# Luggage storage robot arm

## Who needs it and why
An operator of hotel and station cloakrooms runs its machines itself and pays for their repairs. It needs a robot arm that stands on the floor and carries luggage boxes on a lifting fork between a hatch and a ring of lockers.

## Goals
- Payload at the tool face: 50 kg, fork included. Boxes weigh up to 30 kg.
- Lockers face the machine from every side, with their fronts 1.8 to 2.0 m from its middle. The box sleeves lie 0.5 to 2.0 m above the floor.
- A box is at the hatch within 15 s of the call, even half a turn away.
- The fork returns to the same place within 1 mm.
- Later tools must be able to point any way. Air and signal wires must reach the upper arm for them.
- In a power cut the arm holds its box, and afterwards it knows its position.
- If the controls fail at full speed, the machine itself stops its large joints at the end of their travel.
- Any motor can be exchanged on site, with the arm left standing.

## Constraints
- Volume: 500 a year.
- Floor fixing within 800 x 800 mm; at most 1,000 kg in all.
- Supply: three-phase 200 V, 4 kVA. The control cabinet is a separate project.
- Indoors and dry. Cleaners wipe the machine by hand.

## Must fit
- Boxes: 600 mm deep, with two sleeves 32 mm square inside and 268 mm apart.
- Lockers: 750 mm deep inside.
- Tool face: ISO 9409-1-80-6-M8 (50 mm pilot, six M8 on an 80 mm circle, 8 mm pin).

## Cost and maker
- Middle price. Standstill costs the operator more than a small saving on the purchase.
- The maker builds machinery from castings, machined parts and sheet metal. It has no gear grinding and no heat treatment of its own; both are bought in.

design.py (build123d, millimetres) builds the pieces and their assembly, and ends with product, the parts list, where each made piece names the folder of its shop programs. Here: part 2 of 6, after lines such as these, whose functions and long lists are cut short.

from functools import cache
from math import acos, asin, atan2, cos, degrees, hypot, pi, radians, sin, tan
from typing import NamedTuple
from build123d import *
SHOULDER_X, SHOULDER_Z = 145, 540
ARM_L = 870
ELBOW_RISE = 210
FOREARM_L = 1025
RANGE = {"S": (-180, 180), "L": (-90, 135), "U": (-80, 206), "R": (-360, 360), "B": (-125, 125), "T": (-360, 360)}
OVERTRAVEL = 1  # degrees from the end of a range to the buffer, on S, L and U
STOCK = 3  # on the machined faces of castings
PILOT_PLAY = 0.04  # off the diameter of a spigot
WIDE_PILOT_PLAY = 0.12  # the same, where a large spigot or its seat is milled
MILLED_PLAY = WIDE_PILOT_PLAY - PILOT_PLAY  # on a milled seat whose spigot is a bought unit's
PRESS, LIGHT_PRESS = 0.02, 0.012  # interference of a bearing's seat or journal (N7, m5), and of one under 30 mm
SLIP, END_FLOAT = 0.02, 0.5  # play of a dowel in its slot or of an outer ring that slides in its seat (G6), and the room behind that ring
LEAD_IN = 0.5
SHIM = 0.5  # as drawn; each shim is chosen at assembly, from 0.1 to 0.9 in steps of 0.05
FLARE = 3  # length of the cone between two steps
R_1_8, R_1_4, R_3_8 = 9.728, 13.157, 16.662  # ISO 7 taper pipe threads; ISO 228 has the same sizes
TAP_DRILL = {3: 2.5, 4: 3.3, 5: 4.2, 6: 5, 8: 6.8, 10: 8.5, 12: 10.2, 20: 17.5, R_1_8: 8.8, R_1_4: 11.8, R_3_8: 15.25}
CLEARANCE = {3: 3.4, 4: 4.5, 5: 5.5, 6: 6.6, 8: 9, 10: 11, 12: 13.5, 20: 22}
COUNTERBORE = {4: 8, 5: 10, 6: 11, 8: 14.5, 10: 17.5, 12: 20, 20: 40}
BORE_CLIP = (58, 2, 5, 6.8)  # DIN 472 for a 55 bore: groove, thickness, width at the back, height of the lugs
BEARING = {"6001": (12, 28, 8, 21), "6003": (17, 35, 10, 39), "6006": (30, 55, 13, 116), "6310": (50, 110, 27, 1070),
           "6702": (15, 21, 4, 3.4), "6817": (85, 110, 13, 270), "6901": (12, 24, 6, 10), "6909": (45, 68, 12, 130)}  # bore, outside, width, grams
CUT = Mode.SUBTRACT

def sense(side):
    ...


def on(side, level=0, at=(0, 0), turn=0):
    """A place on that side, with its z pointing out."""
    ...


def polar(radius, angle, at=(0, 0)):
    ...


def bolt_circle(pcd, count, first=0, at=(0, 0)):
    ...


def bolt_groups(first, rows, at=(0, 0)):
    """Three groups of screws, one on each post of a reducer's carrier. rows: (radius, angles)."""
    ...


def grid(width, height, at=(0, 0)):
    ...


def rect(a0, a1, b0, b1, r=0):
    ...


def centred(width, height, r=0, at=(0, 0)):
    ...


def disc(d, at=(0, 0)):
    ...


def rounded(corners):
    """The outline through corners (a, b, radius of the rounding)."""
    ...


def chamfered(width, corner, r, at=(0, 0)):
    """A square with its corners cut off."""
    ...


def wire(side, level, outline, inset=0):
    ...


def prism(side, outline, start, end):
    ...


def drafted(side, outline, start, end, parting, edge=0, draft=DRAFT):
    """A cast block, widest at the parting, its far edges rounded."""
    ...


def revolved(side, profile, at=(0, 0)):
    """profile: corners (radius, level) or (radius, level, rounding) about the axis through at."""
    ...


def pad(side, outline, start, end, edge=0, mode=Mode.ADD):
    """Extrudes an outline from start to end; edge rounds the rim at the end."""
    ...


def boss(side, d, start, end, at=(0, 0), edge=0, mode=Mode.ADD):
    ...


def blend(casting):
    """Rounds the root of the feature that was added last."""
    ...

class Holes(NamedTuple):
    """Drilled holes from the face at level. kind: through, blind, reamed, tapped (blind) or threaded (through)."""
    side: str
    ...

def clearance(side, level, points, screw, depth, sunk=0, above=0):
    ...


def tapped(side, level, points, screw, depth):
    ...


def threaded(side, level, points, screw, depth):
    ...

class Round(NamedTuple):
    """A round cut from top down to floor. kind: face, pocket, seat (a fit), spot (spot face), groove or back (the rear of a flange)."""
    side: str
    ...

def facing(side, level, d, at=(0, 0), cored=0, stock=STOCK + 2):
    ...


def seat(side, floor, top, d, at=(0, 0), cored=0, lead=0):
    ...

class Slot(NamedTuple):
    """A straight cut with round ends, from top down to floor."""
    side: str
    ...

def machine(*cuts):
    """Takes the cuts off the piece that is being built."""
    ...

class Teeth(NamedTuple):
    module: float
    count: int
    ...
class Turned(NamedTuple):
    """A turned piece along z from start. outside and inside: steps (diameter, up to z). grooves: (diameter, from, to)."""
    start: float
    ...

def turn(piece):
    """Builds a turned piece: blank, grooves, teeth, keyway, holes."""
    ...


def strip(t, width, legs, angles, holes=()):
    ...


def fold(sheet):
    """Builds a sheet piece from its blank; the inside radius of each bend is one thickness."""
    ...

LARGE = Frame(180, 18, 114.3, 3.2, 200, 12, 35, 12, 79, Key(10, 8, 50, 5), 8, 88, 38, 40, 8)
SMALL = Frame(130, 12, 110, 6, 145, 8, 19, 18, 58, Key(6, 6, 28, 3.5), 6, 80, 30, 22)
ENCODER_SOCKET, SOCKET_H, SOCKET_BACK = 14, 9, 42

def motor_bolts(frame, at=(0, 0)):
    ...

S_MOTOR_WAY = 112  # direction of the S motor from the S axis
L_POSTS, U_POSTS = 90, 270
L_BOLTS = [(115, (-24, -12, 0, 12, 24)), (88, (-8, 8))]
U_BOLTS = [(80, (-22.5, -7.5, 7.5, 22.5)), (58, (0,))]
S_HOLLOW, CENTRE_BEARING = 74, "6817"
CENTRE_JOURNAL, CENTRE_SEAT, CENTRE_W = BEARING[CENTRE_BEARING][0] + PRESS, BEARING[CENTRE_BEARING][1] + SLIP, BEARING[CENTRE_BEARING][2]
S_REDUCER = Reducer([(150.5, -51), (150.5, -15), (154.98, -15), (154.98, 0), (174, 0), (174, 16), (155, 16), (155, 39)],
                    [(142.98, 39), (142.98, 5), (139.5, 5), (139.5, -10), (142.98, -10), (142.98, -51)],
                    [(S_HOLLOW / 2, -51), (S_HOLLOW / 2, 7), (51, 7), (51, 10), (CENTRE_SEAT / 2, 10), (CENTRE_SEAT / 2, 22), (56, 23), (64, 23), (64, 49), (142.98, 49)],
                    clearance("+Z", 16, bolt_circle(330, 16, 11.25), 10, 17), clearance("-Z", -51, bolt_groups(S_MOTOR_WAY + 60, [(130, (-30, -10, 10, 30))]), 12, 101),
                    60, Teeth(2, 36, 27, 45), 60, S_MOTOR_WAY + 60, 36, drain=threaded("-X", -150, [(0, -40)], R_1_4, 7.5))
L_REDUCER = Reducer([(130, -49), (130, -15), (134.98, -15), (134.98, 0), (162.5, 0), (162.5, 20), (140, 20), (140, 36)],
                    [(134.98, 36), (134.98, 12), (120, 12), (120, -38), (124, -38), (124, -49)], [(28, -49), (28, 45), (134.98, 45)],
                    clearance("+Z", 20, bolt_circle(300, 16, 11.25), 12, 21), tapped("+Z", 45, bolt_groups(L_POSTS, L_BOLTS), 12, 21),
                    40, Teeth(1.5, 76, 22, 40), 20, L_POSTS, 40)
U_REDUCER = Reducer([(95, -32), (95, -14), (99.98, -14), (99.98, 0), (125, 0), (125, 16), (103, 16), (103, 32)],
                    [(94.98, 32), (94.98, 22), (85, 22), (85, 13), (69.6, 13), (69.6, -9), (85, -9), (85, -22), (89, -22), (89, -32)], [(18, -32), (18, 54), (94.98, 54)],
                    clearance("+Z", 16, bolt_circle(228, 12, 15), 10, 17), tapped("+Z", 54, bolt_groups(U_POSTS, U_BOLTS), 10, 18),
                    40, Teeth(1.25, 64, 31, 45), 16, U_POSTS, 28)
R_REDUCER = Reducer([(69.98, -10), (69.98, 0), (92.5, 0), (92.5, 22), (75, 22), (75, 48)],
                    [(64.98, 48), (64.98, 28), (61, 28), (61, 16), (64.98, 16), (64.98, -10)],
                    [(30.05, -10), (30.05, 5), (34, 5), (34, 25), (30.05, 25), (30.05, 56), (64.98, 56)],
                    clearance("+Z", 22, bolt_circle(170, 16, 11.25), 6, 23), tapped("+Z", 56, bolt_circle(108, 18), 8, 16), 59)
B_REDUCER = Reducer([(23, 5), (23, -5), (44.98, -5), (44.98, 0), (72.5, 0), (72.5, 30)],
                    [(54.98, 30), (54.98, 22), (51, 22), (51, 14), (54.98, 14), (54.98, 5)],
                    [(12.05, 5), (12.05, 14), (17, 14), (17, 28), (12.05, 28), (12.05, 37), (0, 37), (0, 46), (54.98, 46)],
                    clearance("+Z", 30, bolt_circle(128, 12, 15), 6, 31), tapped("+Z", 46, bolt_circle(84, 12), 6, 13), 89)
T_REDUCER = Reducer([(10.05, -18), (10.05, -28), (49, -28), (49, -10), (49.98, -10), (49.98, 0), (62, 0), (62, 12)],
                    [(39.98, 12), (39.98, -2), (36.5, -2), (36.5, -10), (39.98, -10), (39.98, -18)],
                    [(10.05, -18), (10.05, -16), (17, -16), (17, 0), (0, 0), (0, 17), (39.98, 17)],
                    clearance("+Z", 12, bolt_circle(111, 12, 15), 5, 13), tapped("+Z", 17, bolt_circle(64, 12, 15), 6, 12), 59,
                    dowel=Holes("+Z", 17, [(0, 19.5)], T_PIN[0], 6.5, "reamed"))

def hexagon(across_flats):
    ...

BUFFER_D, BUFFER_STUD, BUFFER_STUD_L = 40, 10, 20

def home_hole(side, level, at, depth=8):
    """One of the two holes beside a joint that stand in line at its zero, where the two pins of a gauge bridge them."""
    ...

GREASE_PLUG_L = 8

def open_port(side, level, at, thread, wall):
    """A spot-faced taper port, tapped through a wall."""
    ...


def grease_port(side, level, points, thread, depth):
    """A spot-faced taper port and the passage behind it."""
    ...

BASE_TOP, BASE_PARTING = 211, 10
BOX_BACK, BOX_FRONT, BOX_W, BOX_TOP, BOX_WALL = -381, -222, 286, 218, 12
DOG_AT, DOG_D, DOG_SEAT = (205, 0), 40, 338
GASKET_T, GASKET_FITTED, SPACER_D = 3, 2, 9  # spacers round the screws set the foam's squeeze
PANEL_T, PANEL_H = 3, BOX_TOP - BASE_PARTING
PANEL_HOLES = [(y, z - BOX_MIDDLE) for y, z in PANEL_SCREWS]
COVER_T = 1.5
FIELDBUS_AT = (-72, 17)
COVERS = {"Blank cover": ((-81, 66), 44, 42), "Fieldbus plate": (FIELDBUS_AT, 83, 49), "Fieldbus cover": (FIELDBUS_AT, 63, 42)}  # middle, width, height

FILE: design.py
ON_PANEL = ("Blank cover", "Fieldbus plate")  # the fieldbus cover lies on its plate
CONNECTORS = {"Power": ((72, -26), 56, 106, 74, 32), "Encoder": ((4, -34), 40, 78, 62, 18)}  # middle, width, height, depth of the hood, cable
USER_SOCKET, USER_FLANGE, USER_THREAD = (-64, -41), 42, 28
AIR_INLET, GREASE_OUTLET, UNION_H, UNION_L = (59, 50), (102, 50), 9, 20
AIR_HOSE, GREASE_HOSE = 8, 12
EARTH_SCREW = (-55, -72)
BOARD_AT, BOARD_W, BOARD_H, BOARD_T, STANDOFF_H = (4, 56), 76, 42, 1.6, 8
BOARD_HOLES = grid(BOARD_W - 9, BOARD_H - 9)
BATTERY_AT, BATTERY_SIZE = (0, 21), (38, 22, 16)
STRAP_GRIP = 0.3  # the strap's sides spring on to the pack
STRAP = strip(0.8, 14, [14, BATTERY_SIZE[2], BATTERY_SIZE[0] - STRAP_GRIP, BATTERY_SIZE[2], 14], [90, -90, -90, 90], [(0, 5, 0, 3.4), (4, 9, 0, 3.4)])
STRAP_SPAN = sum(STRAP.legs[::2])


def cover_screws(name):
    at, width, height = COVERS[name]
    return grid(width - 10, height - 10, at)


def connector_screws(name):
    at, width, height, *_ = CONNECTORS[name]
    return grid(width - 16, height - 9, at)


COVER_SCREWS = [p for name in ON_PANEL for p in cover_screws(name)]
SOCKET_SCREWS = connector_screws("Power") + connector_screws("Encoder")
USER_SCREWS = grid(USER_FLANGE - 9, USER_FLANGE - 9, USER_SOCKET)
STRAP_SCREWS = [(BATTERY_AT[0] + side * (STRAP_SPAN / 2 - 5), BATTERY_AT[1]) for side in (-1, 1)]
PANEL_WINDOWS = [*(centred(w - 22, h - 10, 3, at) for at, w, h in map(COVERS.get, ON_PANEL)), *(centred(w - 14, h - 24, 3, at) for at, w, h, *_ in CONNECTORS.values()),
                 disc(27, USER_SOCKET), *(disc(21, p) for p in (AIR_INLET, GREASE_OUTLET)), *(disc(CLEARANCE[5], p) for p in PANEL_HOLES), *(disc(CLEARANCE[4], p) for p in SOCKET_SCREWS)]
PANEL_TAPS = [threaded("+Z", PANEL_T, [*COVER_SCREWS, *USER_SCREWS, *STRAP_SCREWS, *grid(BOARD_W - 9, BOARD_H - 9, BOARD_AT)], 3, PANEL_T + 1),
              threaded("+Z", PANEL_T, [EARTH_SCREW], 5, PANEL_T + 1)]
PANEL_OUTLINE = centred(BOX_W, PANEL_H, 5)
GASKET_OUTLINE = centred(BOX_W - 2, PANEL_H - 2, 4)
GASKET_WINDOWS = [centred(236, 164, 10), *(disc(SPACER_D, p) for p in PANEL_HOLES)]


def make_panel():
    with BuildPart() as panel:
        pad("Z", PANEL_OUTLINE, 0, PANEL_T)
        add([prism("Z", window, 0, PANEL_T) for window in PANEL_WINDOWS], mode=CUT)
        machine(*PANEL_TAPS)
    return panel.part


def make_panel_gasket():
    with BuildPart() as gasket:
        pad("Z", GASKET_OUTLINE, 0, GASKET_T)
        add([prism("Z", window, 0, GASKET_T) for window in GASKET_WINDOWS], mode=CUT)
    return gasket.part


def plain_cover(width, height, t=COVER_T):
    return strip(t, height, [width], [], [(0, width / 2 + x, y, CLEARANCE[3]) for x, y in grid(width - 10, height - 10)])


BLANK_COVER, FIELDBUS_COVER = (plain_cover(*COVERS[name][1:]) for name in ("Blank cover", "Fieldbus cover"))
FIELDBUS_OUTLINE = centred(*COVERS["Fieldbus plate"][1:], 4, FIELDBUS_AT)
FIELDBUS_WINDOWS = [centred(41, 24, 3, FIELDBUS_AT), *(disc(CLEARANCE[3], p) for p in cover_screws("Fieldbus plate"))]
FIELDBUS_TAPS = threaded("+Z", PANEL_T, cover_screws("Fieldbus cover"), 3, PANEL_T + 1)


def make_blank_cover():
    with BuildPart() as cover:
        fold(BLANK_COVER)
    return cover.part


def make_fieldbus_plate():
    with BuildPart() as plate:
        pad("Z", FIELDBUS_OUTLINE, 0, PANEL_T)
        add([prism("Z", window, 0, PANEL_T) for window in FIELDBUS_WINDOWS], mode=CUT)
        machine(FIELDBUS_TAPS)
    return plate.part


def make_fieldbus_cover():
    with BuildPart() as cover:
        fold(FIELDBUS_COVER)
    return cover.part


def make_battery_strap():
    with BuildPart() as strap:
        fold(STRAP)
    return strap.part


def make_battery_board():
    with BuildPart() as board:
        with BuildSketch():
            Rectangle(BOARD_W, BOARD_H)
            with Locations(*BOARD_HOLES):
                Circle(1.6, mode=CUT)
        extrude(amount=BOARD_T)
    return board.part


def make_battery():
    with BuildPart() as pack:
        pad("Z", centred(*BATTERY_SIZE[:2], 4), 0, BATTERY_SIZE[2], edge=3)
    return pack.part


STANDOFF_TAP = tapped("+Z", STANDOFF_H, [(0, 0)], 3, 5.5)


def make_standoff():
    with BuildPart() as standoff:
        pad("Z", hexagon(5.5), 0, STANDOFF_H)
        boss("Z", 3, -3, 0)
        machine(STANDOFF_TAP)
    return standoff.part


SOCKET_FLANGE, SOCKET_BODY = 4, 24


def make_heavy_socket(name):
    """Bulkhead housing of a rectangular connector, with its insert."""
    _, width, height, *_ = CONNECTORS[name]
    with BuildPart() as socket:
        pad("Z", centred(width, height, 5), 0, SOCKET_FLANGE)
        pad("Z", centred(width - 6, height - 20, 5), SOCKET_FLANGE, SOCKET_BODY)
        pad("Z", centred(width - 16, height - 26, 3), -14, 0)
        machine(clearance("+Z", SOCKET_FLANGE, grid(width - 16, height - 9), 4, SOCKET_FLANGE + 1))
    return socket.part


def hood_end(name):
    return SOCKET_BODY + CONNECTORS[name][3] + 20


def make_heavy_hood(name):
    """The plug's hood, with its locking lever and cable gland."""
    _, width, height, depth, cable = CONNECTORS[name]
    top = SOCKET_BODY + depth
    with BuildPart() as hood:
        add(drafted("Z", centred(width - 4, height - 19, 12), SOCKET_BODY, top, 0, edge=7, draft=2))
        pivot, grip = (0, SOCKET_BODY + 12), (height / 2 - 5, top - 14)
        pad("X", [(*pivot, 10), (*grip, 6)], -width / 2 - 1, width / 2 + 1)  # the lever's two cheeks and its bow
        boss("X", 9, -width / 2 - 3, width / 2 + 3, pivot)
        pad("Z", hexagon(cable + 10), top - 4, top + 9)
        boss("Z", cable + 8, top + 9, hood_end(name), edge=3)
    return hood.part


def make_user_socket():
    with BuildPart() as socket:
        pad("Z", centred(USER_FLANGE, USER_FLANGE, 4), 0, SOCKET_FLANGE)
        boss("Z", 26, -14, 0)
        boss("Z", USER_THREAD, SOCKET_FLANGE, SOCKET_FLANGE + SOCKET_H)
        machine(clearance("+Z", SOCKET_FLANGE, grid(USER_FLANGE - 9, USER_FLANGE - 9), 3, SOCKET_FLANGE + 1))
    return socket.part


def make_union(tube):
    """Bulkhead union with a 3/8 taper port outside and a push-in socket inside."""
    with BuildPart() as union:
        pad("Z", hexagon(24), 0, UNION_H)
        boss("Z", 20, -UNION_L, 0)
        boss("Z", R_3_8, -2, UNION_H, mode=CUT)
        boss("Z", tube, -UNION_L, 0, mode=CUT)
    return union.part


LUG_HOLE = 5.3  # hole in the ring
LUG_B = 9.5  # ring's outer diameter
LUG_T = 1  # ring thickness
LUG_F = 8.3  # from the stud's axis to the sleeve
LUG_H = 13.5  # sleeve length
LUG_BARREL = 5.6  # barrel's outer diameter; its bore is BARREL - 2 T
LUG_BARRELL = 6.2  # barrel length
LUG_SLEEVE = 6.7  # sleeve diameter before crimping
LUG_END = (LUG_F + LUG_H, 0, LUG_BARREL / 2)


def make_lug_terminal():
    with BuildPart() as terminal:
        with BuildSketch():
            Circle(LUG_B / 2)
            with Locations((LUG_F / 2 - 0.1, 0)):
                Rectangle(LUG_F - 0.2, 0.85 * LUG_BARREL)  # the neck, which runs into the barrel
            Circle(LUG_HOLE / 2, mode=Mode.SUBTRACT)
        extrude(amount=LUG_T)
        with BuildSketch(Plane.YZ.offset(LUG_F - 0.8)):
            with Locations((0, LUG_BARREL / 2)):
                Circle(LUG_BARREL / 2)
                Circle(LUG_BARREL / 2 - LUG_T, mode=Mode.SUBTRACT)
        extrude(amount=LUG_BARRELL)
    return terminal.part


def make_lug_sleeve():
    with BuildPart() as sleeve:
        with BuildSketch(Plane.YZ.offset(LUG_F)):
            with Locations((0, LUG_BARREL / 2)):
                Circle(LUG_SLEEVE / 2)
                Circle(LUG_BARREL / 2 + 0.03, mode=Mode.SUBTRACT)
        extrude(amount=LUG_H)
        fillet(sleeve.edges().filter_by(GeomType.CIRCLE).group_by(Axis.X)[-1].sort_by(SortBy.RADIUS)[-1], 0.2)
    return sleeve.part


def make_air_nut():
    with BuildPart() as nut:
        pad("Z", hexagon(24), 0, 5)
        boss("Z", 20, 0, 5, mode=CUT)
    return nut.part


# ================================================================ turret (drawn along y, parted at y = 0)
TURRET_SEAT = BASE_TOP + S_REDUCER.face
# The pair's backlash of 0.18 lets its centres close by 0.25; spigot, bearing seats, the two set-ups of the turret and run-out take 0.2 at worst.
S_THINNED = 0.09
S_PINION, S_WHEEL = Teeth(2.5, 30, 274, 298, S_THINNED), Teeth(2.5, 87, 276, 296, S_THINNED)
S_MOTOR = polar(S_PINION.module * (S_PINION.count + S_WHEEL.count) / 2, S_MOTOR_WAY)
TOWER_TOP, S_MOTOR_Z = 456, 478
MOTOR_BASE_EAR = (-102, 27)
MOTOR_BASE_OUTLINE = rounded([(90, -76, 5), (90, 76, 5), (76, 90, 5), (-76, 90, 5), (-112, 30, 10), (-112, -30, 10), (-76, -90, 5), (76, -90, 5)])
TOWER_OUTLINE = [(S_MOTOR[0] + a, S_MOTOR[1] + b, r) for a, b, r in MOTOR_BASE_OUTLINE]
CENTRE_BEARINGS, CHAMBER_TOP, DOME_TOP = (221, 302), 301, 336
TOWER_WAIST, TOWER_RIM = 345, 442  # where the tower is narrowest and widest; its draft runs from there
SHOULDER = (SHOULDER_X, SHOULDER_Z)
L_CASE_Y, L_MOTOR_Y, L_SEAL_Y = -57, 35, 10
L_MOTOR_PAD, L_PAD_ROOT, L_PAD_DRAFT = chamfered(188, 14, 8, SHOULDER), 10, 3
TURRET_RING_D = 304
PAD_X, PAD_Y, PAD_HOLES = (-72, 138), 235, (277, 316)
RAILS = [rect(x - 21, x + 21, 260, 334, 7) for x in PAD_X]  # they end in the pads
PAD_TAPS = [tapped(side, sense(side) * PAD_Y, [(x, z) for x in PAD_X for z in PAD_HOLES], 12, 20) for side in ("+Y", "-Y")]
TRAY_Z = 338
TRAY_SCREWS = [(PAD_X[0], -125), (PAD_X[0], -205), (-185, 0)]
BRACKET_T = 5


def on_turret(angle, x, z):
    """A point of the lower arm on the turret, with the shoulder at that angle."""
    return polar(z, 90 - angle, polar(x, -angle, SHOULDER))


# Leaning back, the arm's lug lands on a buffer on the harness tray; leaning forward, its rib meets one on a ramp. The weight of arm and load presses them with 12 MPa.
# They take a slow overrun only: from full speed the controller's limits and the brake stop L, and past the buffers the arm lands on the turret
L_STOPS, L_BUFFER_H = (RANGE["L"][0] - OVERTRAVEL, RANGE["L"][1] + OVERTRAVEL), 40
REAR_BUFFER, REAR_BUFFER_TOP = (PAD_X[0], -170), TRAY_Z + BRACKET_T + L_BUFFER_H
STOP_RIB_X, STOP_RIB_Z, FRONT_BUFFER_Y = 84, 195, -82
FRONT_BUFFER = on("Y", FRONT_BUFFER_Y, on_turret(L_STOPS[1], STOP_RIB_X + L_BUFFER_H, STOP_RIB_Z)) * Rot(90, 0, 0) * Rot(0, L_STOPS[1] - 90, 0)
RAMP = rounded([(PAD_X[1] + 10, 330, 2), (PAD_X[1] + 10, 280, 2), (206, 280, 2), (*on_turret(L_STOPS[1], STOP_RIB_X + L_BUFFER_H, STOP_RIB_Z + 23), 2),
                (*on_turret(L_STOPS[1], STOP_RIB_X + L_BUFFER_H, STOP_RIB_Z - 28), 2)])
RAMP_TAP = tapped("+Z", 0, [(0, 0)], BUFFER_STUD, BUFFER_STUD_L + 3)
TURRET_HOMES = [home_hole("+Y", 205, (0, 277)), home_hole("+X", SHOULDER_X + 168, (-20, SHOULDER_Z))]  # of S and L
TURRET_CLAMPS = [(-175, 95), (-150, -125), (175, -150), (190, 150)]
CLAMP_TAPS = threaded("+Z", 292, TURRET_CLAMPS, 10, 32)  # for eyebolts
BRACE_HOLES = Holes("+Y", 12, [(202, 745), (202, 722)], 9, 26, above=2)
RIM_TAP = Holes("-X", -231, [(54, 275)], 6, 14, "tapped")  # for a cable clip
DOG_BOSS_Z = 261.5
FOOT_SCAR = Round("+Y", S_MOTOR[1] + 89.5, PAD_Y + STOCK, 24, (S_MOTOR[0], TOWER_RIM), "spot")  # where a cast-on foot is milled off
TURRET_PLAN = [(175, -185, 20), (200, 0, 25), (175, 185, 20), (-95, 185, 20), (-208, 75, 20), (-215, 0, 20), (-208, -75, 20), (-95, -185, 20)]
SHOULDER_OUTLINE = [(66, 282, 8), (235, 282, 8), (256, 300, 10), (258, 350, -32), (*SHOULDER, 168), (12, 345, -45)]
L_PORTS = [polar(112, a, SHOULDER) for a in (0, 90)]
S_INLET, S_INLET_Z = (10, -100), 316
# Grease goes in at the dome, down through the reducer, and out by its drain and the union in the panel. The plug in the tower lets out the air at the first filling.
S_EXHAUST, S_EXHAUST_Y = (S_MOTOR[0], 392), S_MOTOR[1] + 85
STOP_DOG = Turned(226, [(DOG_D - WIDE_PILOT_PLAY, DOG_SEAT)], [(CLEARANCE[12], DOG_SEAT)])
TURRET_CUTS = [
    facing("-Z", TURRET_SEAT - 3, 312, cored=200), seat("-Z", TURRET_SEAT, TURRET_SEAT - 3, 286, cored=200, lead=1),
    seat("-Z", CENTRE_BEARINGS[1] + CENTRE_W + END_FLOAT, CHAMBER_TOP, CENTRE_SEAT, cored=S_HOLLOW - 6, lead=1),
    Round("-Z", CENTRE_BEARINGS[1] + CENTRE_W + 2, CENTRE_BEARINGS[1] + CENTRE_W, 102, cored=S_HOLLOW - 6),
    seat("-Z", DOME_TOP + 6, CENTRE_BEARINGS[1] + CENTRE_W + 2, S_HOLLOW + 0.1, cored=S_HOLLOW - 6, lead=1), tapped("-Z", TURRET_SEAT, S_REDUCER.output_holes.points, 12, 23),
    seat("-Z", DOG_SEAT, DOG_BOSS_Z, DOG_D, DOG_AT, lead=1), tapped("-Z", DOG_SEAT, [DOG_AT], 12, 22),
    facing("+Z", TOWER_TOP, 244, S_MOTOR, cored=110), seat("+Z", TOWER_TOP - 52, TOWER_TOP, 130, S_MOTOR, cored=116, lead=1),
    tapped("+Z", TOWER_TOP, motor_bolts(LARGE, S_MOTOR)[:3], 12, 18), tapped("+Z", TOWER_TOP, [(S_MOTOR[0] + MOTOR_BASE_EAR[0], S_MOTOR[1] + MOTOR_BASE_EAR[1])], 6, 12),
    Slot("+Z", TRAY_Z, TRAY_Z + 7, (PAD_X[0], -265), (PAD_X[0], 0), 50), Round("+Z", TRAY_Z, TRAY_Z + 6, 36, TRAY_SCREWS[2], "spot"), tapped("+Z", TRAY_Z, TRAY_SCREWS, 8, 15),
    tapped("+Z", TRAY_Z, [REAR_BUFFER], BUFFER_STUD, 18),
    *open_port("+Z", S_INLET_Z, S_INLET, R_1_4, 16), *open_port("+Y", S_EXHAUST_Y, S_EXHAUST, R_3_8, 29),
    facing("-Y", L_CASE_Y, 346, SHOULDER, cored=250), seat("-Y", L_CASE_Y + 18, L_CASE_Y, 270, SHOULDER, cored=262, lead=1),
    tapped("-Y", L_CASE_Y, [(SHOULDER_X + a, SHOULDER_Z + b) for a, b in L_REDUCER.case_holes.points], 12, 23),
    *(Slot("+Y", L_MOTOR_Y, L_MOTOR_Y + 4, (285, SHOULDER_Z + z), (76, SHOULDER_Z + z), 80) for z in (-56, 0, 56)),
    Round("+Y", -6, L_MOTOR_Y, 58, SHOULDER), seat("+Y", L_SEAL_Y, L_MOTOR_Y, 72, SHOULDER, cored=58),
    seat("+Y", L_MOTOR_Y - 4, L_MOTOR_Y, LARGE.pilot, SHOULDER, cored=72, lead=LEAD_IN), tapped("+Y", L_MOTOR_Y, motor_bolts(LARGE, SHOULDER), 12, 20),
    *grease_port("+Y", 16, L_PORTS, R_1_4, 22), BRACE_HOLES,
    *(Slot(side, sense(side) * PAD_Y, sense(side) * (PAD_Y + 5), (x, 230), (x, 365), 50) for side in ("+Y", "-Y") for x in PAD_X),
    *PAD_TAPS, CLAMP_TAPS]


@cache
def turret_body():
    with BuildPart() as turret:
        add(prism("Z", TURRET_PLAN, 250, 300) & drafted("Y", rect(-300, 300, 262, 292, 5), -240, 240, 0))
        boss("Z", TURRET_RING_D, TURRET_SEAT - 3 - STOCK, 270)
        add(revolved("Z", [(0, 280), (160, 280), (150, 291), (134, 317, 14), (70, 322, 6), (61, DOME_TOP, 3), (0, DOME_TOP)]))  # dome over the centre gear
        for rail in RAILS:
            add(drafted("Y", rail, -PAD_Y - STOCK, PAD_Y + STOCK, 0))
        add(drafted("Y", rect(PAD_X[0] - 19, PAD_X[0] + 19, 320, TRAY_Z + 6, 6), -PAD_Y + 6, 0, 0))
        add(drafted("Z", disc(34, TRAY_SCREWS[2]), 280, TRAY_Z + STOCK, 0, draft=2))
        add(drafted("Y", SHOULDER_OUTLINE, L_CASE_Y - STOCK, 18, 0, edge=2.5))
        add(drafted("Y", RAMP, FRONT_BUFFER_Y - 18, L_CASE_Y + 2, 0))
        add(drafted("Y", L_MOTOR_PAD, L_PAD_ROOT, L_MOTOR_Y + STOCK, 0, draft=L_PAD_DRAFT))
        blend(turret)
        gusset = rounded([(178, 284, 4), (204, 284, 4), (204, 335, 30), (266, 420, 8), (266, 440, 6), (70, 440, 6), (70, 420, 6), (238, 420, 5), (178, 340, 30)])
        add(drafted("Y", gusset, 10, 105, 0))
        blend(turret)
        add(drafted("Y", rounded([(150, 690, 6), (285, 625, 6), (255, 700, 20), (255, 760, 8), (150, 760, 8)]), -12, 12, 0, edge=3))  # lug for a shipping brace
        blend(turret)
        add(drafted("Y", rect(DOG_AT[0] - 38, DOG_AT[0] + 42, DOG_BOSS_Z, DOG_SEAT + 6, 8), -42, 42, 0, edge=5))  # boss round the dog's seat
        add(revolved("Z", [(0, 280), (88, 280), (81, 300, 20), (80, TOWER_WAIST), (81.5, 425), (0, 425)], S_MOTOR))  # tower
        add(revolved("Z", [(0, 405), (79, 405), (122, 434), (122, TOWER_TOP + STOCK), (0, TOWER_TOP + STOCK)], S_MOTOR)
            & drafted("Z", TOWER_OUTLINE, 400, 470, TOWER_RIM))
        rib = Solid.make_loft([wire("Z", z, rect(70, 99, -8, 8, 5), inset) for z, inset in ((282, 0.5), (TOWER_WAIST, 1.6), (432, 0))], ruled=True)
        add([rib.moved(Pos(*S_MOTOR) * Rot(0, 0, angle)) for angle in (135, 195)])
        pad("Y", [(*S_EXHAUST, 16), (S_EXHAUST[0], 425, 19)], S_MOTOR[1] + 70, S_EXHAUST_Y + 2, edge=2)  # boss of the exhaust plug
    return turret.part


@cache
def turret_room():
    with BuildPart() as room:
        add(revolved("Z", [(0, 250), (116, 250), (116, CHAMBER_TOP, 4), (S_HOLLOW / 2 - STOCK, CHAMBER_TOP), (S_HOLLOW / 2 - STOCK, DOME_TOP + 4), (0, DOME_TOP + 4)]))
        add(revolved("Z", [(0, 271), (50, 271, 3), (50, 302), (58, 320), (58, TOWER_TOP + STOCK + 1), (0, TOWER_TOP + STOCK + 1)], S_MOTOR))
    return room.part


def shoulder_recess():
    return revolved("Y", [(0, -2), (131.5, -2, 5), (133, L_CASE_Y - STOCK - 1), (0, L_CASE_Y - STOCK - 1)], SHOULDER)


def make_turret():
    with BuildPart() as turret:
        add(turret_body())
        add([turret_room(), shoulder_recess()], mode=CUT)
        machine(*TURRET_CUTS, *TURRET_HOMES, RIM_TAP, FOOT_SCAR)
        add(RAMP_TAP.solids()[0].moved(FRONT_BUFFER), mode=CUT)
    return turret.part


def make_stop_dog():
    with BuildPart() as dog:
        turn(STOP_DOG)
    return dog.part


MOTOR_BASE_HOLES = [clearance("+Z", S_MOTOR_Z, motor_bolts(LARGE)[:3], 12, 23), clearance("+Z", S_MOTOR_Z, [MOTOR_BASE_EAR], 6, 23)]
S_BEARING_Z, S_SEAL_Z = 408, 449
# The motor's own bearing locates the input gear. The 6310 only steadies it: its outer ring slides in the seat, with room at both ends.
MOTOR_BASE = Turned(S_BEARING_Z, [(130 - WIDE_PILOT_PLAY, TOWER_TOP), (240, S_MOTOR_Z)],
                    [(110 + SLIP, S_BEARING_Z + BEARING["6310"][2] + 2 * END_FLOAT), (90, 444), (60, S_SEAL_Z), (72, S_SEAL_Z + 12.5), (104, S_MOTOR_Z - 4), (LARGE.pilot, S_MOTOR_Z)], cuts=MOTOR_BASE_HOLES)


def make_motor_base():
    with BuildPart() as base:
        turn(MOTOR_BASE)
        pad("Z", MOTOR_BASE_OUTLINE, S_BEARING_Z, S_MOTOR_Z, mode=Mode.INTERSECT)
    return base.part


# ================================================================ lower arm (drawn along x, parted at x = 0)
ARM_WALL = 10
ARM_SEAT = L_CASE_Y - L_REDUCER.face
ARM_FLOOR = -142
U_CASE_Y, U_MOTOR_Y = -84, -13
ELBOW_SEAT = U_CASE_Y - U_REDUCER.face
ELBOW_RIM, ELBOW_FLOOR = -120, -186
ELBOW = (0, ARM_L)
SHOULDER_HUB_R, ELBOW_HUB_R = 165, 121
# z, outer face, inner face, half width, corner radius
ARM_ROWS = [(20, -206, -103, 158, 14), (70, -220, -103, 149, 17), (120, -236, -103, 137, 22), (190, -239, -102, 120, 30), (270, -241, -104, 107, 36), (340, -250, -114, 105, 38),
            (420, -265, -131, 105, 38), (500, -272, -151, 105, 38), (570, -272, -167, 105, 36), (640, -272, -177, 105, 32), (700, -270, -177, 108, 28),
            (760, -252, -162, 113, 22), (815, -220, -140, 116, 16), (865, -191, -130, 116, 12)]
ARM_HOLLOW = (168, 738)
ARM_BAND = [(436, -250, -140, 100, 38), (450, -250, -133, 102, 34), (472, -250, -138, 102, 34), (484, -250, -152, 100, 38)]  # a swell across the inner face, between the openings
RIM_BOSSES, RIM_Y = [polar(148, 270 + a) for a in (-55, 0, 55)], -212  # tapped, round the shoulder's well
ARM_OPENINGS = [(314, 72), (595, 62)]  # z, diameter
PLATE_SEATS = [(235, -250), (520, -280)]  # z, y of the pads under the harness plates
PLATE_SCREW_SPAN = 90
STOP_LUG_X = (REAR_BUFFER[0] - SHOULDER_X) * cos(radians(L_STOPS[0])) - (REAR_BUFFER_TOP - SHOULDER_Z) * sin(radians(L_STOPS[0]))  # the face that lands on the rear buffer
ARM_LUGS = [(STOP_LUG_X + 14, 214, -190, -150), (125, 196, -140, -104), (-120, 690, -232, -196), (122, 690, -232, -196)]  # x, z, from y, to y
# A sleeved pin on the casing stands midway in the sector that the arm never enters, and meets one flank or the other of a shoulder under the elbow's hub.
U_STOP_R, U_STOP_WAY, U_BUFFER_D = 153, 90 - sum(RANGE["U"]) / 2, 50
U_STOP_FLANK = U_STOP_R * sin(radians(180 - (RANGE["U"][1] - RANGE["U"][0]) / 2 - OVERTRAVEL)) - U_BUFFER_D / 2
ARM_HOMES = [home_hole("+X", SHOULDER_HUB_R, (-122, 0)), home_hole("-X", -ELBOW_HUB_R, (-155, ARM_L))]  # of L and U
ARM_CLAMPS = Holes("+Y", -100, [(x, z) for x, z, *_ in ARM_LUGS], 9, 135)
ARM_BOLTS = clearance("-Y", ARM_FLOOR, bolt_groups(L_POSTS, L_BOLTS), 12, 42, sunk=8)
ELBOW_BOLTS = clearance("-Y", ELBOW_FLOOR, bolt_groups(U_POSTS, U_BOLTS, ELBOW), 10, 50, sunk=12)
ARM_SINKS = [Holes("+Y", y, bolts.points[::2], 16, 7, "blind", tip=118) for y, bolts in ((ARM_SEAT, ARM_BOLTS), (ELBOW_SEAT, ELBOW_BOLTS))]  # for the heads of the fixture's screws
ARM_PORTS = [(ARM_FLOOR, (0, -55), 42), (ELBOW_FLOOR, (0, ARM_L + 62), 50)]  # face, place, depth
ARM_CUTS = [
    facing("+Y", ARM_SEAT + 4, 336), seat("+Y", ARM_SEAT, ARM_SEAT + 4, 270 + MILLED_PLAY, lead=1),
    facing("+Y", ELBOW_RIM, 248, ELBOW, cored=170), seat("+Y", ELBOW_SEAT, ELBOW_RIM, 190 + MILLED_PLAY, ELBOW, lead=1),
    Round("-Y", ARM_FLOOR, ARM_FLOOR - STOCK - 1, 262, kind="face"), Round("-Y", ELBOW_FLOOR, ELBOW_FLOOR - STOCK - 1, 192, ELBOW, "face"), ARM_BOLTS, ELBOW_BOLTS,
    *(cut for level, at, depth in ARM_PORTS for cut in grease_port("-Y", level, [at], R_1_4, depth)[1:]),
    *(Slot("-Y", y, y - STOCK - 2, (-85, z), (85, z), 40) for z, y in PLATE_SEATS),
    *(tapped("-Y", y, [(-PLATE_SCREW_SPAN / 2, z), (PLATE_SCREW_SPAN / 2, z)], 6, 11) for z, y in PLATE_SEATS), ARM_CLAMPS]
RIM_TAPS = tapped("-Y", RIM_Y - 0.5, RIM_BOSSES, 8, 16)
PULLER_TAPS = tapped("-Y", ELBOW_FLOOR, bolt_groups(U_POSTS, [(84, (38,))], ELBOW), 8, 16)  # for a puller, one beside each group of the elbow's screws


def arm_loft(rows, wall=0):
    """Box sections whose flat faces fall away from the parting."""
    def section(z, outer, inner, half, r):
        outer, inner, half, r, lean = outer + wall, inner - wall, half - wall, max(r - wall, 8), half * tan(radians(1.5))
        return wire("Z", z, rounded([(-half, outer + lean, r), (0, outer, 300), (half, outer + lean, r), (half, inner - lean, r), (0, inner, 300), (-half, inner - lean, r)]))
    return Solid.make_loft([section(*row) for row in rows])

@cache
def arm_body():
    with BuildPart() as arm:
        add(arm_loft(ARM_ROWS))
        add(arm_loft(ARM_BAND))
        add(revolved("Y", [(0, ARM_SEAT + 4 + STOCK), (SHOULDER_HUB_R, ARM_SEAT + 4 + STOCK), (SHOULDER_HUB_R, -212, 8), (0, -216)]))
        add(revolved("Y", [(0, ELBOW_RIM + STOCK), (ELBOW_HUB_R, ELBOW_RIM + STOCK), (ELBOW_HUB_R, ELBOW_FLOOR - STOCK - 1, 5), (0, ELBOW_FLOOR - STOCK - 5)], ELBOW))
        add(revolved("Y", [(0, -121), (118, -121), (144, -125, 4), (176, -184), (0, -184)], ELBOW) & prism("Z", centred(2 * U_STOP_FLANK, 600), 0, ARM_L - 60))  # the elbow's stop
        add(drafted("X", rect(-112, FRONT_BUFFER_Y + 18, STOP_RIB_Z - 19, STOP_RIB_Z + 19, 5), -STOP_RIB_X, STOP_RIB_X, 0, edge=2)
            & prism("Z", [(-100, -120, 0), (100, -120, 0), (100, -50, 0), (20, -50, 0), (-100, -116, 0)], 0, ARM_L))  # the shoulder's stop rib
        for z, y in PLATE_SEATS:
            add(drafted("X", rect(y - STOCK - 1, y + 20, z - 12, z + 12, 4), -60, 60, 0))
        for x, z, start, end in ARM_LUGS:
            reach = (0, x + 14) if x > 0 else (x - 14, 0)
            add(drafted("X", rect(start - 1, end + 1, z - 20, z + 20, 8), *reach, 0, edge=4) - prism("Z", centred(170, 600), 0, ARM_L))
    return arm.part


@cache
def arm_room():
    with BuildPart() as room:
        add(arm_loft(ARM_ROWS[2:-2], ARM_WALL) & prism("Z", centred(400, 800), *ARM_HOLLOW))
        for z, d in ARM_OPENINGS:
            boss("Y", d, -200, -80, (0, z))
    return room.part


def arm_recesses():
    """The wells round the screws at both ends, and the hollow for the elbow's reducer."""
    return [revolved("Y", [(0, ARM_FLOOR - STOCK), (138, ARM_FLOOR - STOCK, 5), (143, -290), (0, -290)])
            - [drafted("Y", disc(28, at), RIM_Y, ARM_FLOOR, 0, edge=2, draft=1.5) for at in RIM_BOSSES],
            revolved("Y", [(0, ELBOW_FLOOR - STOCK), (101, ELBOW_FLOOR - STOCK, 4), (106, -290), (0, -290)], ELBOW),
            revolved("Y", [(0, ELBOW_SEAT + STOCK), (91, ELBOW_SEAT + STOCK, 4), (92, -110), (0, -110)], ELBOW)]


def make_lower_arm():
    with BuildPart() as arm:
        add(arm_body())
        add(arm_room(), mode=CUT)
        add(arm_recesses(), mode=CUT)
        machine(*ARM_CUTS, *ARM_SINKS, *ARM_HOMES, RIM_TAPS, PULLER_TAPS)
    return arm.part


# ================================================================ elbow casing (drawn along x, parted at x = 0)
ROLL = (0, ELBOW_RISE)
MOTOR_X, CHAMBER, R_CASE_X, CASING_SIDE = 60, (74, 156), 200, 146
R_PINION, R_WHEEL = Teeth(1.5, 40, 132, 148), Teeth(1.5, 64, 132, 146)
B_WHEEL, T_WHEEL = Teeth(1.5, 69, 106, 120), Teeth(1.5, 69, 80, 94)  # each meshes with a motor gear of its own size
WRIST_MOTOR_WAY = 41
MOTOR_AT = {"R": polar(R_PINION.module * (R_PINION.count + R_WHEEL.count) / 2, 180, ROLL),
            "B": polar(B_WHEEL.module * B_WHEEL.count, -WRIST_MOTOR_WAY, ROLL), "T": polar(T_WHEEL.module * T_WHEEL.count, WRIST_MOTOR_WAY, ROLL)}
R_BEARING_X, U_SEAL_Y = 156, -41
CASING_HUB_R, CASING_NOSE_R, STOP_BOSS_R = 128, 100, 40
U_MOTOR_PAD = chamfered(132, 10, 6)
GEARBOX = [(-131, 158, 18), (0, 92, 18), (131, 92, 18), (131, 328, 18), (18, 328, 18), (-131, 262, 18)]
GUIDE_SCREWS = [(95, 175), (145, 175), (95, 215), (145, 215)]
TOP_GUIDE_SCREWS = [(100, 252), (140, 252)]
VALVE_SCREWS = [(140, 190), (140, 300)]
SEALED_SCREWS = {"-Y": GUIDE_SCREWS[2:], "+Y": VALVE_SCREWS[:1]}  # their holes open into the gear chamber, so they are set in sealant
CASING_PORT = [(110, 120), (110, 240)]
U_PORT, U_PORT_Y = (0, -85), -35
HUB_RIBS = (125, 160, 200, 235, 305)  # their directions from the U axis
HUB_HOLES = Holes("-Y", U_CASE_Y, [p for p in U_REDUCER.case_holes.points if -100 < p[0] < 0], TAP_DRILL[10], 40)  # these of the reducer's holes are drilled through
SIDE_BOSS, SIDE_BOSS_Y = (149, 126), -118  # tapped, for the user's fittings
R_HOME, U_HOME = home_hole("+Z", ELBOW_RISE + 101, (188, 0)), home_hole("-X", -CASING_HUB_R, (-70, 0))
# The U drive's peak bends the pin with 390 MPa and presses its seat with 50. In a crash the pin gives way first, at 80 kN and 165 MPa on the seat's edge:
# with its sleeve it takes the 710 J of the loaded upper arm by bending 8 mm, and is then renewed
U_STOP, U_PIN_D, U_PIN_L, U_PIN_FOOT, U_PIN_SEAT = polar(U_STOP_R, U_STOP_WAY), 32, 66, 48, 80
U_PIN_BARE = 4  # the sleeve ends short of the pin's tip, so that it passes the lower arm's cast inner face with 3 mm of room
U_PIN_SCREW_Z, U_BUFFER_L, U_BUFFER_BORE = 24, U_PIN_L - FLARE - U_PIN_BARE, U_PIN_D - 1  # the sleeve is stretched on
STOP_PIN = Turned(-U_PIN_SEAT, [(U_PIN_FOOT - PILOT_PLAY, 0), (U_PIN_D, U_PIN_L)], [(CLEARANCE[10], U_PIN_SCREW_Z), (COUNTERBORE[10], U_PIN_L)], flared=(0,))
WRIST_MOTOR_BOLTS = [p for name, at in MOTOR_AT.items() for p in motor_bolts(SMALL, at)[name == "R":]]
INNER_BOLTS = [p for p in WRIST_MOTOR_BOLTS if hypot(p[0], p[1] - ELBOW_RISE) < 68]  # over the wheels, where the wall has no boss
CASING_CUTS = [
    *(Slot("-X", MOTOR_X, MOTOR_X - STOCK - 1, (195, z), (y, z), 80) for y, z in ((38, 110), (-195, 172), (-195, 240), (-195, 308))),
    *(seat("-X", CHAMBER[0] + 2, MOTOR_X, SMALL.pilot, at, cored=100, lead=LEAD_IN) for at in MOTOR_AT.values()),
    tapped("-X", MOTOR_X, [p for p in WRIST_MOTOR_BOLTS if p not in INNER_BOLTS], 8, 15), threaded("-X", MOTOR_X, INNER_BOLTS, 8, 15),
    Round("-X", R_BEARING_X + 18, CHAMBER[1] - 2, 26, MOTOR_AT["R"]), seat("-X", R_BEARING_X + 10 + END_FLOAT, CHAMBER[1], 35 + SLIP, MOTOR_AT["R"], cored=26, lead=1),
    facing("+X", R_CASE_X, 212, ROLL, cored=90), Round("+X", CHAMBER[1] - 2, R_CASE_X, 110, ROLL, cored=102), seat("+X", R_CASE_X - 12, R_CASE_X, 140, ROLL, cored=110, lead=1),
    tapped("+X", R_CASE_X, [(a, ELBOW_RISE + b) for a, b in R_REDUCER.case_holes.points], 6, 15),
    facing("-Y", U_CASE_Y, 258, cored=180), seat("-Y", U_CASE_Y + 17, U_CASE_Y, 200, cored=192, lead=1), HUB_HOLES, tapped("-Y", U_CASE_Y, U_REDUCER.case_holes.points, 10, 22),
    Round("-Y", SIDE_BOSS_Y, -CASING_SIDE, 26, SIDE_BOSS, "spot"), tapped("-Y", SIDE_BOSS_Y, [SIDE_BOSS], 8, 14),
    *(Slot("-Y", -CASING_SIDE, -CASING_SIDE - 5, (x, 100), (x, 320), 80) for x in (85, 145)), tapped("-Y", -CASING_SIDE, GUIDE_SCREWS[:2] + TOP_GUIDE_SCREWS, 6, 13),
    facing("-Y", U_CASE_Y, 84, U_STOP), seat("-Y", U_CASE_Y + U_PIN_SEAT, U_CASE_Y, U_PIN_FOOT, U_STOP, lead=LEAD_IN), tapped("-Y", U_CASE_Y + U_PIN_SEAT, [U_STOP], 10, 19),
    facing("+Y", U_MOTOR_Y, 180), Round("+Y", -50, U_MOTOR_Y, 36), seat("+Y", U_SEAL_Y, U_MOTOR_Y, 47, cored=36),
    seat("+Y", U_MOTOR_Y - 7, U_MOTOR_Y, SMALL.pilot, cored=47, lead=LEAD_IN), tapped("+Y", U_MOTOR_Y, motor_bolts(SMALL), 8, 15),
    *(Slot("+Y", CASING_SIDE, CASING_SIDE + 5, (x, 30), (x, 390), 80) for x in (85, 145)), tapped("+Y", CASING_SIDE, VALVE_SCREWS[1:], 6, 11),
    *(threaded(side, sense(side) * CASING_SIDE, points, 6, 16) for side, points in SEALED_SCREWS.items()),
    *grease_port("+Y", CASING_SIDE, CASING_PORT, R_1_8, 22)[len(CASING_PORT):], *open_port("+Y", U_PORT_Y, U_PORT, R_1_8, 13)]


@cache
def casing_body():
    with BuildPart() as casing:
        add(revolved("Y", [(0, U_CASE_Y - STOCK), (CASING_HUB_R, U_CASE_Y - STOCK), (CASING_HUB_R, -53, 5), (108, -49, 4), (104, -36, 6), (60, -27), (0, -27)]))
        pad("Y", U_MOTOR_PAD, -40, U_MOTOR_Y + STOCK)
        blend(casing)
        add(drafted("X", GEARBOX, MOTOR_X - STOCK, 170, 0, edge=12))
        add(revolved("X", [(0, 160), (108, 160), (101, 174, 8), (CASING_NOSE_R, R_CASE_X + STOCK), (0, R_CASE_X + STOCK)], ROLL))
        blend(casing)
        web = rounded([(20, 100, 5), (110, 30, 5), (169, 70, 5), (169, 150, 5), (58, 150, 5), (56, 128, 12)])
        add(prism("Y", web, -80, -30))
        add(revolved("Y", [(0, U_CASE_Y - STOCK), (STOP_BOSS_R, U_CASE_Y - STOCK), (STOP_BOSS_R, 6, 8), (15, 10, 3), (14, 28, 3), (0, 28)], U_STOP))  # boss of the stop pin
        add(drafted("Y", disc(26, SIDE_BOSS), SIDE_BOSS_Y - STOCK, -70, 0))
        rib = prism("Z", rounded([(58, -58, 0), (124, -58, 0), (123, -46, 4), (76, -18, 8), (58, -18, 0)]), -6, 6)
        add([rib.moved(Rot(0, -angle, 0)) for angle in HUB_RIBS])
    return casing.part


@cache
def casing_room():
    with BuildPart() as room:
        pad("X", [(*MOTOR_AT["R"], 54), (*MOTOR_AT["B"], 56), (*MOTOR_AT["T"], 56)], CHAMBER[0], CHAMBER[1], edge=5)
        add([prism("X", disc(22, p), CHAMBER[0], CHAMBER[0] + 9) for p in WRIST_MOTOR_BOLTS if p not in INNER_BOLTS], mode=CUT)
        add([prism("X", disc(100, at), MOTOR_X - STOCK - 1, CHAMBER[0] + 10) for at in MOTOR_AT.values()])
        boss("X", 102, CHAMBER[1] - 1, R_CASE_X + STOCK + 1, ROLL)
    return room.part


def hub_room():
    return revolved("Y", [(0, -47), (97, -47, 3), (97, U_CASE_Y - STOCK - 1), (0, U_CASE_Y - STOCK - 1)])


def make_elbow_casing():
    with BuildPart() as casing:
        add(casing_body())
        add([casing_room(), hub_room()], mode=CUT)
        machine(*CASING_CUTS, R_HOME, U_HOME)
    return casing.part


def make_elbow_stop_pin():
    with BuildPart() as pin:
        turn(STOP_PIN)
    return pin.part


def make_elbow_buffer():
    with BuildPart() as sleeve:
        with BuildSketch():
            Circle(U_BUFFER_D / 2)
            Circle(U_BUFFER_BORE / 2, mode=CUT)
        extrude(amount=U_BUFFER_L)
    return sleeve.part


# ================================================================ forearm (drawn along z; the wrist's centre is the origin)
ROOT_X, ROOT_L, ROOT_D = 290, 70, 176
ROOT = ROOT_X - FOREARM_L
FOREARM_ROWS = [(ROOT + ROOT_L + 14, 68), (-620, 65), (-555, 56), (-465, 52), (-325, 47), (-130, 43)]  # x, radius
FOREARM_WALL = 8
ROOT_BOLTS, ROOT_DOWEL, DOWEL_L = bolt_circle(156, 12, 15), [(0, 78)], 15
B_CASE_Y, HEAD_LEFT, HEAD_FRONT, HEAD_BEARING_X = -46, 40, 47, -63
SLEEVE_SCREWS, SLEEVE_FLANGE = bolt_circle(56, 4, 45), 65
FOREARM_PAD = (-465, -355)
B_PORTS = [threaded(side, sense(side) * 52, [(0, 4)], R_1_8, 18) for side in ("+Z", "-Z")]  # grease inlet and exhaust
B_HOME = [(-84, 0)]  # at home a 6 mm pin passes side flange and bend housing into the forearm
OVER_TUBE = [p for p in B_REDUCER.case_holes.points if p[0] < -55]  # the two screws of the B reducer whose holes are blind
ROOT_BACK = Round("-X", ROOT + ROOT_L + 12, ROOT + ROOT_L, 190, kind="back", island=140)
NOSE_BORE = seat("+X", HEAD_BEARING_X + 21, HEAD_FRONT, 56)  # the tube's bearing passes freely; an end cap closes it
HEAD_SEAT = seat("+X", HEAD_BEARING_X, NOSE_BORE.floor, 55 - PRESS, cored=48, lead=LEAD_IN)
# This bearing locates tube, shaft and both mitre pinions. Its outer ring is shut in between the seat's floor and a shimmed circlip, warm or cold
HEAD_CLIP_X = HEAD_BEARING_X + BEARING["6006"][2] + SHIM
HEAD_GROOVE = Round("+X", HEAD_CLIP_X - 0.15, HEAD_CLIP_X + BORE_CLIP[1], BORE_CLIP[0], kind="groove")
FOREARM_CUTS = [
    facing("-X", ROOT - 4, 186, cored=100), Round("-X", ROOT, ROOT - 4, 200, kind="seat", island=130 - WIDE_PILOT_PLAY),
    ROOT_BACK, clearance("-X", ROOT, ROOT_BOLTS, 8, ROOT_L + 1), Holes("-X", ROOT, ROOT_DOWEL, 6, 9, "reamed"),
    Round("+X", HEAD_FRONT, HEAD_FRONT + 10, 58, cored=48), NOSE_BORE, HEAD_SEAT, HEAD_GROOVE,
    facing("-Y", B_CASE_Y, 152, cored=70), seat("-Y", B_CASE_Y + 7, B_CASE_Y, 90, cored=80, lead=LEAD_IN),
    tapped("-Y", B_CASE_Y, OVER_TUBE, 6, 17), threaded("-Y", B_CASE_Y, [p for p in B_REDUCER.case_holes.points if p not in OVER_TUBE], 6, 18),
    Holes("-Y", -43, B_HOME, 6, 5, "reamed", above=1),
    facing("+Y", HEAD_LEFT, 108), seat("+Y", 18, HEAD_LEFT, 42, cored=34, lead=LEAD_IN), tapped("+Y", HEAD_LEFT, SLEEVE_SCREWS, 4, 8.5)]


@cache
def forearm_body():
    with BuildPart() as forearm:
        shoulder = ROOT + ROOT_L + STOCK
        add(revolved("X", [(0, ROOT - 4 - STOCK), (ROOT_D / 2, ROOT - 4 - STOCK), (ROOT_D / 2, shoulder - 1), (69, shoulder + 2, 3), *((r, x, 60) for x, r in FOREARM_ROWS), (43, -20), (0, -20)]))
        add(revolved("Y", [(0, -35), (52, -35), (52, HEAD_LEFT + STOCK - 1, 8), (0, HEAD_LEFT + STOCK + 1)]))
        blend(forearm)
        add(revolved("Y", [(0, B_CASE_Y - STOCK), (73, B_CASE_Y - STOCK), (73, -29.6, 4), (0, -28)]))
        blend(forearm)
        boss("X", 66, 0, HEAD_FRONT + 2)
        rib = drafted("Z", rounded([(ROOT + ROOT_L + 14, -7, 2), (-440, -4, 2), (-440, 4, 2), (ROOT + ROOT_L + 14, 7, 2)]), 40, 72, 0, draft=0.8) \
            & prism("Y", [(-660, 30, 0), (-430, 30, 0), (-430, 49, 0), (-625, 71, 0), (-660, 71, 0)], -20, 20)
        add([rib.moved(Rot(90 * k, 0, 0)) for k in range(4)])
        add(drafted("Z", rect(*FOREARM_PAD, -20, 20, 12), 30, 62, 0, edge=4, draft=4))
    return forearm.part


@cache
def forearm_room():
    with BuildPart() as room:
        bore = [(r - FOREARM_WALL, x, 40) for x, r in FOREARM_ROWS[1:]]
        add(revolved("X", [(0, ROOT - 8), (58, ROOT - 8), *bore, (35, -90, 8), (24, -74), (24, -42), (36, -40.5), (36, 16, 4), (24, 22), (24, HEAD_FRONT + STOCK + 1), (0, HEAD_FRONT + STOCK + 1)]))
        add(revolved("Y", [(0, B_CASE_Y - STOCK - 1), (40, B_CASE_Y - STOCK - 1), (40, -34), (39, -10), (30, 4), (17, 22), (17, HEAD_LEFT + STOCK + 2), (0, HEAD_LEFT + STOCK + 2)]))
    return room.part


def make_forearm():
    with BuildPart() as forearm:
        add(forearm_body())
        add(forearm_room(), mode=CUT)
        machine(*FOREARM_CUTS, *B_PORTS)
    return forearm.part


# ================================================================ bend housing (drawn along z)
CHEEK_GEAR = Teeth(1.5, 60, 68, 78)
CROSS = (CHEEK_GEAR.module * CHEEK_GEAR.count, 0)
T_CASE_X, RING_FACE, RING_INNER, CHEEK_INNER, CHEEK_FACE, CHEEK_FLOOR = 146, B_CASE_Y - B_REDUCER.face, -56, 46, 84, 66
SLEEVE_SEAT = 56
CHEEK = rect(-56, 143, -56, 56, 24)
CHEEK_SCREWS = [(x, z) for x in (-41, 45, 130) for z in (-42, 42)]
RING_D, RING_BOLTS = 186, bolt_circle(168, 8, 22.5)
RING_CLAMPS = [p for p in RING_BOLTS if p[0] < 50]  # drilled through, to hold the housing while it is machined
T_PORT = (110, 0)  # grease inlet above, exhaust below
T_PASSAGES = [Holes(side, sense(side) * 63, [T_PORT], 6, 42) for side in ("+Z", "-Z")]
T_PORTS = [tapped(side, sense(side) * 63, [T_PORT], R_1_8, GREASE_PLUG_L + 4) for side in ("+Z", "-Z")]
T_HOME = home_hole("-Z", -63, (136, 0))
SUPPORT_SEAT = seat("+Y", CHEEK_INNER - 2, CHEEK_FLOOR, 68 - PRESS, lead=LEAD_IN)
# The housing is heat-treated to T6. Twelve M5 at 8 kN hold the reducer's case with 800 N m, in 13 mm of thread that strips at 21 kN.
HOUSING_CUTS = [
    facing("-Y", RING_FACE, 236, cored=130), seat("-Y", RING_INNER + 2, RING_FACE, 150, cored=142, lead=LEAD_IN), tapped("-Y", RING_FACE, RING_BOLTS, 6, 16),
    Holes("-Y", RING_FACE, RING_CLAMPS, TAP_DRILL[6], RING_INNER - RING_FACE + 3),
    Holes("-Y", RING_FACE, B_HOME, 6, RING_INNER - RING_FACE + 3, "reamed"),
    *(Slot("+Y", CHEEK_FACE, CHEEK_FACE + 5, (-100, z), (190, z), 80) for z in (-30, 30)),
    Round("+Y", CHEEK_FLOOR, CHEEK_FACE, CHEEK_GEAR.tip + 4), Round("+Y", CHEEK_FLOOR, CHEEK_FACE, CHEEK_GEAR.tip + 4, CROSS),
    SUPPORT_SEAT, Round("+Y", SLEEVE_SEAT, CHEEK_FLOOR, SLEEVE_FLANGE + 2, CROSS), seat("+Y", 6, SLEEVE_SEAT, 42, CROSS, lead=LEAD_IN),
    tapped("+Y", SLEEVE_SEAT, [(CROSS[0] + a, b) for a, b in SLEEVE_SCREWS], 4, 8.5), tapped("+Y", CHEEK_FACE, CHEEK_SCREWS, 4, 9),
    facing("+X", T_CASE_X, 134, cored=80), seat("+X", T_CASE_X - 30, T_CASE_X, 100, cored=40, lead=LEAD_IN), tapped("+X", T_CASE_X, T_REDUCER.case_holes.points, 5, 14.5)]


@cache
def housing_body():
    with BuildPart() as housing:
        add(revolved("X", [(0, 79), (28, 80, 6), (63, 105, 10), (63, T_CASE_X + STOCK), (0, T_CASE_X + STOCK)]))
        add(revolved("Y", [(0, -4), (27, -2, 8), (27, CHEEK_INNER + 4), (0, CHEEK_INNER + 4)], CROSS))
        ends = rounded([(-56, -56, 24), (143, -56, 24), (144.3, 0, 20), (143, 56, 24), (-56, 56, 24), (-57.3, 0, 20)])  # the cheek, with draft
        add(prism("Y", ends, 0, 100) & drafted("Z", rect(-80, 170, CHEEK_INNER, CHEEK_FACE + STOCK + 1, 5), -70, 70, 0))
        add(prism("Y", [(0, 0, RING_D / 2), (108, 0, 36)], -110, 0)
            & drafted("Z", rounded([(-120, RING_FACE - STOCK - 1, 4), (96, RING_FACE - STOCK - 1, 20), (142, -62, 6), (142, RING_INNER, 3), (-120, RING_INNER, 4)]), -100, 100, 0))
        add(drafted("Z", rounded([(84, -80, 5), (100, -86, 8), (141, -58, 6), (141, -20, 5), (102, -20, 5), (84, -52, 10)]), -46, 46, 0, edge=3))
    return housing.part


def housing_room():
    return revolved("X", [(0, 94), (23, 94, 5), (23, T_CASE_X - 27), (46, T_CASE_X - 27, 3), (46, T_CASE_X + STOCK + 1), (0, T_CASE_X + STOCK + 1)])


def ring_room():
    return prism("Y", disc(142), RING_FACE - 10, RING_INNER + 2)


def make_bend_housing():
    with BuildPart() as housing:
        add(housing_body())
        add([housing_room(), ring_room()], mode=CUT)
        machine(*HOUSING_CUTS, *T_PASSAGES, *T_PORTS, T_HOME)
    return housing.part


GEAR_COVER_T, GEAR_COVER_EDGE = 10, 4
GEAR_COVER_HOLES = clearance("+Z", GEAR_COVER_T, [(x, -z) for x, z in CHEEK_SCREWS], 4, GEAR_COVER_T + 1, sunk=5)
CHEEK_PORTS = threaded("+Z", GEAR_COVER_T, [(-34, 0), (CROSS[0] + 34, 0)], R_1_8, GEAR_COVER_T + 1)  # grease passes both gears from inlet to exhaust


def make_gear_cover():
    with BuildPart() as cover:
        pad("Z", CHEEK, 0, GEAR_COVER_T)
        chamfer(cover.edges().group_by(Axis.Z)[-1], GEAR_COVER_EDGE)
        machine(GEAR_COVER_HOLES, CHEEK_PORTS)
    return cover.part


# ================================================================ gears, shafts and flanges
# z is the distance along the link's axis, so that the sizes above hold here too.
S_SHAFT_TOP = S_MOTOR_Z - LARGE.shoulder
S_SCREW_Z = 315
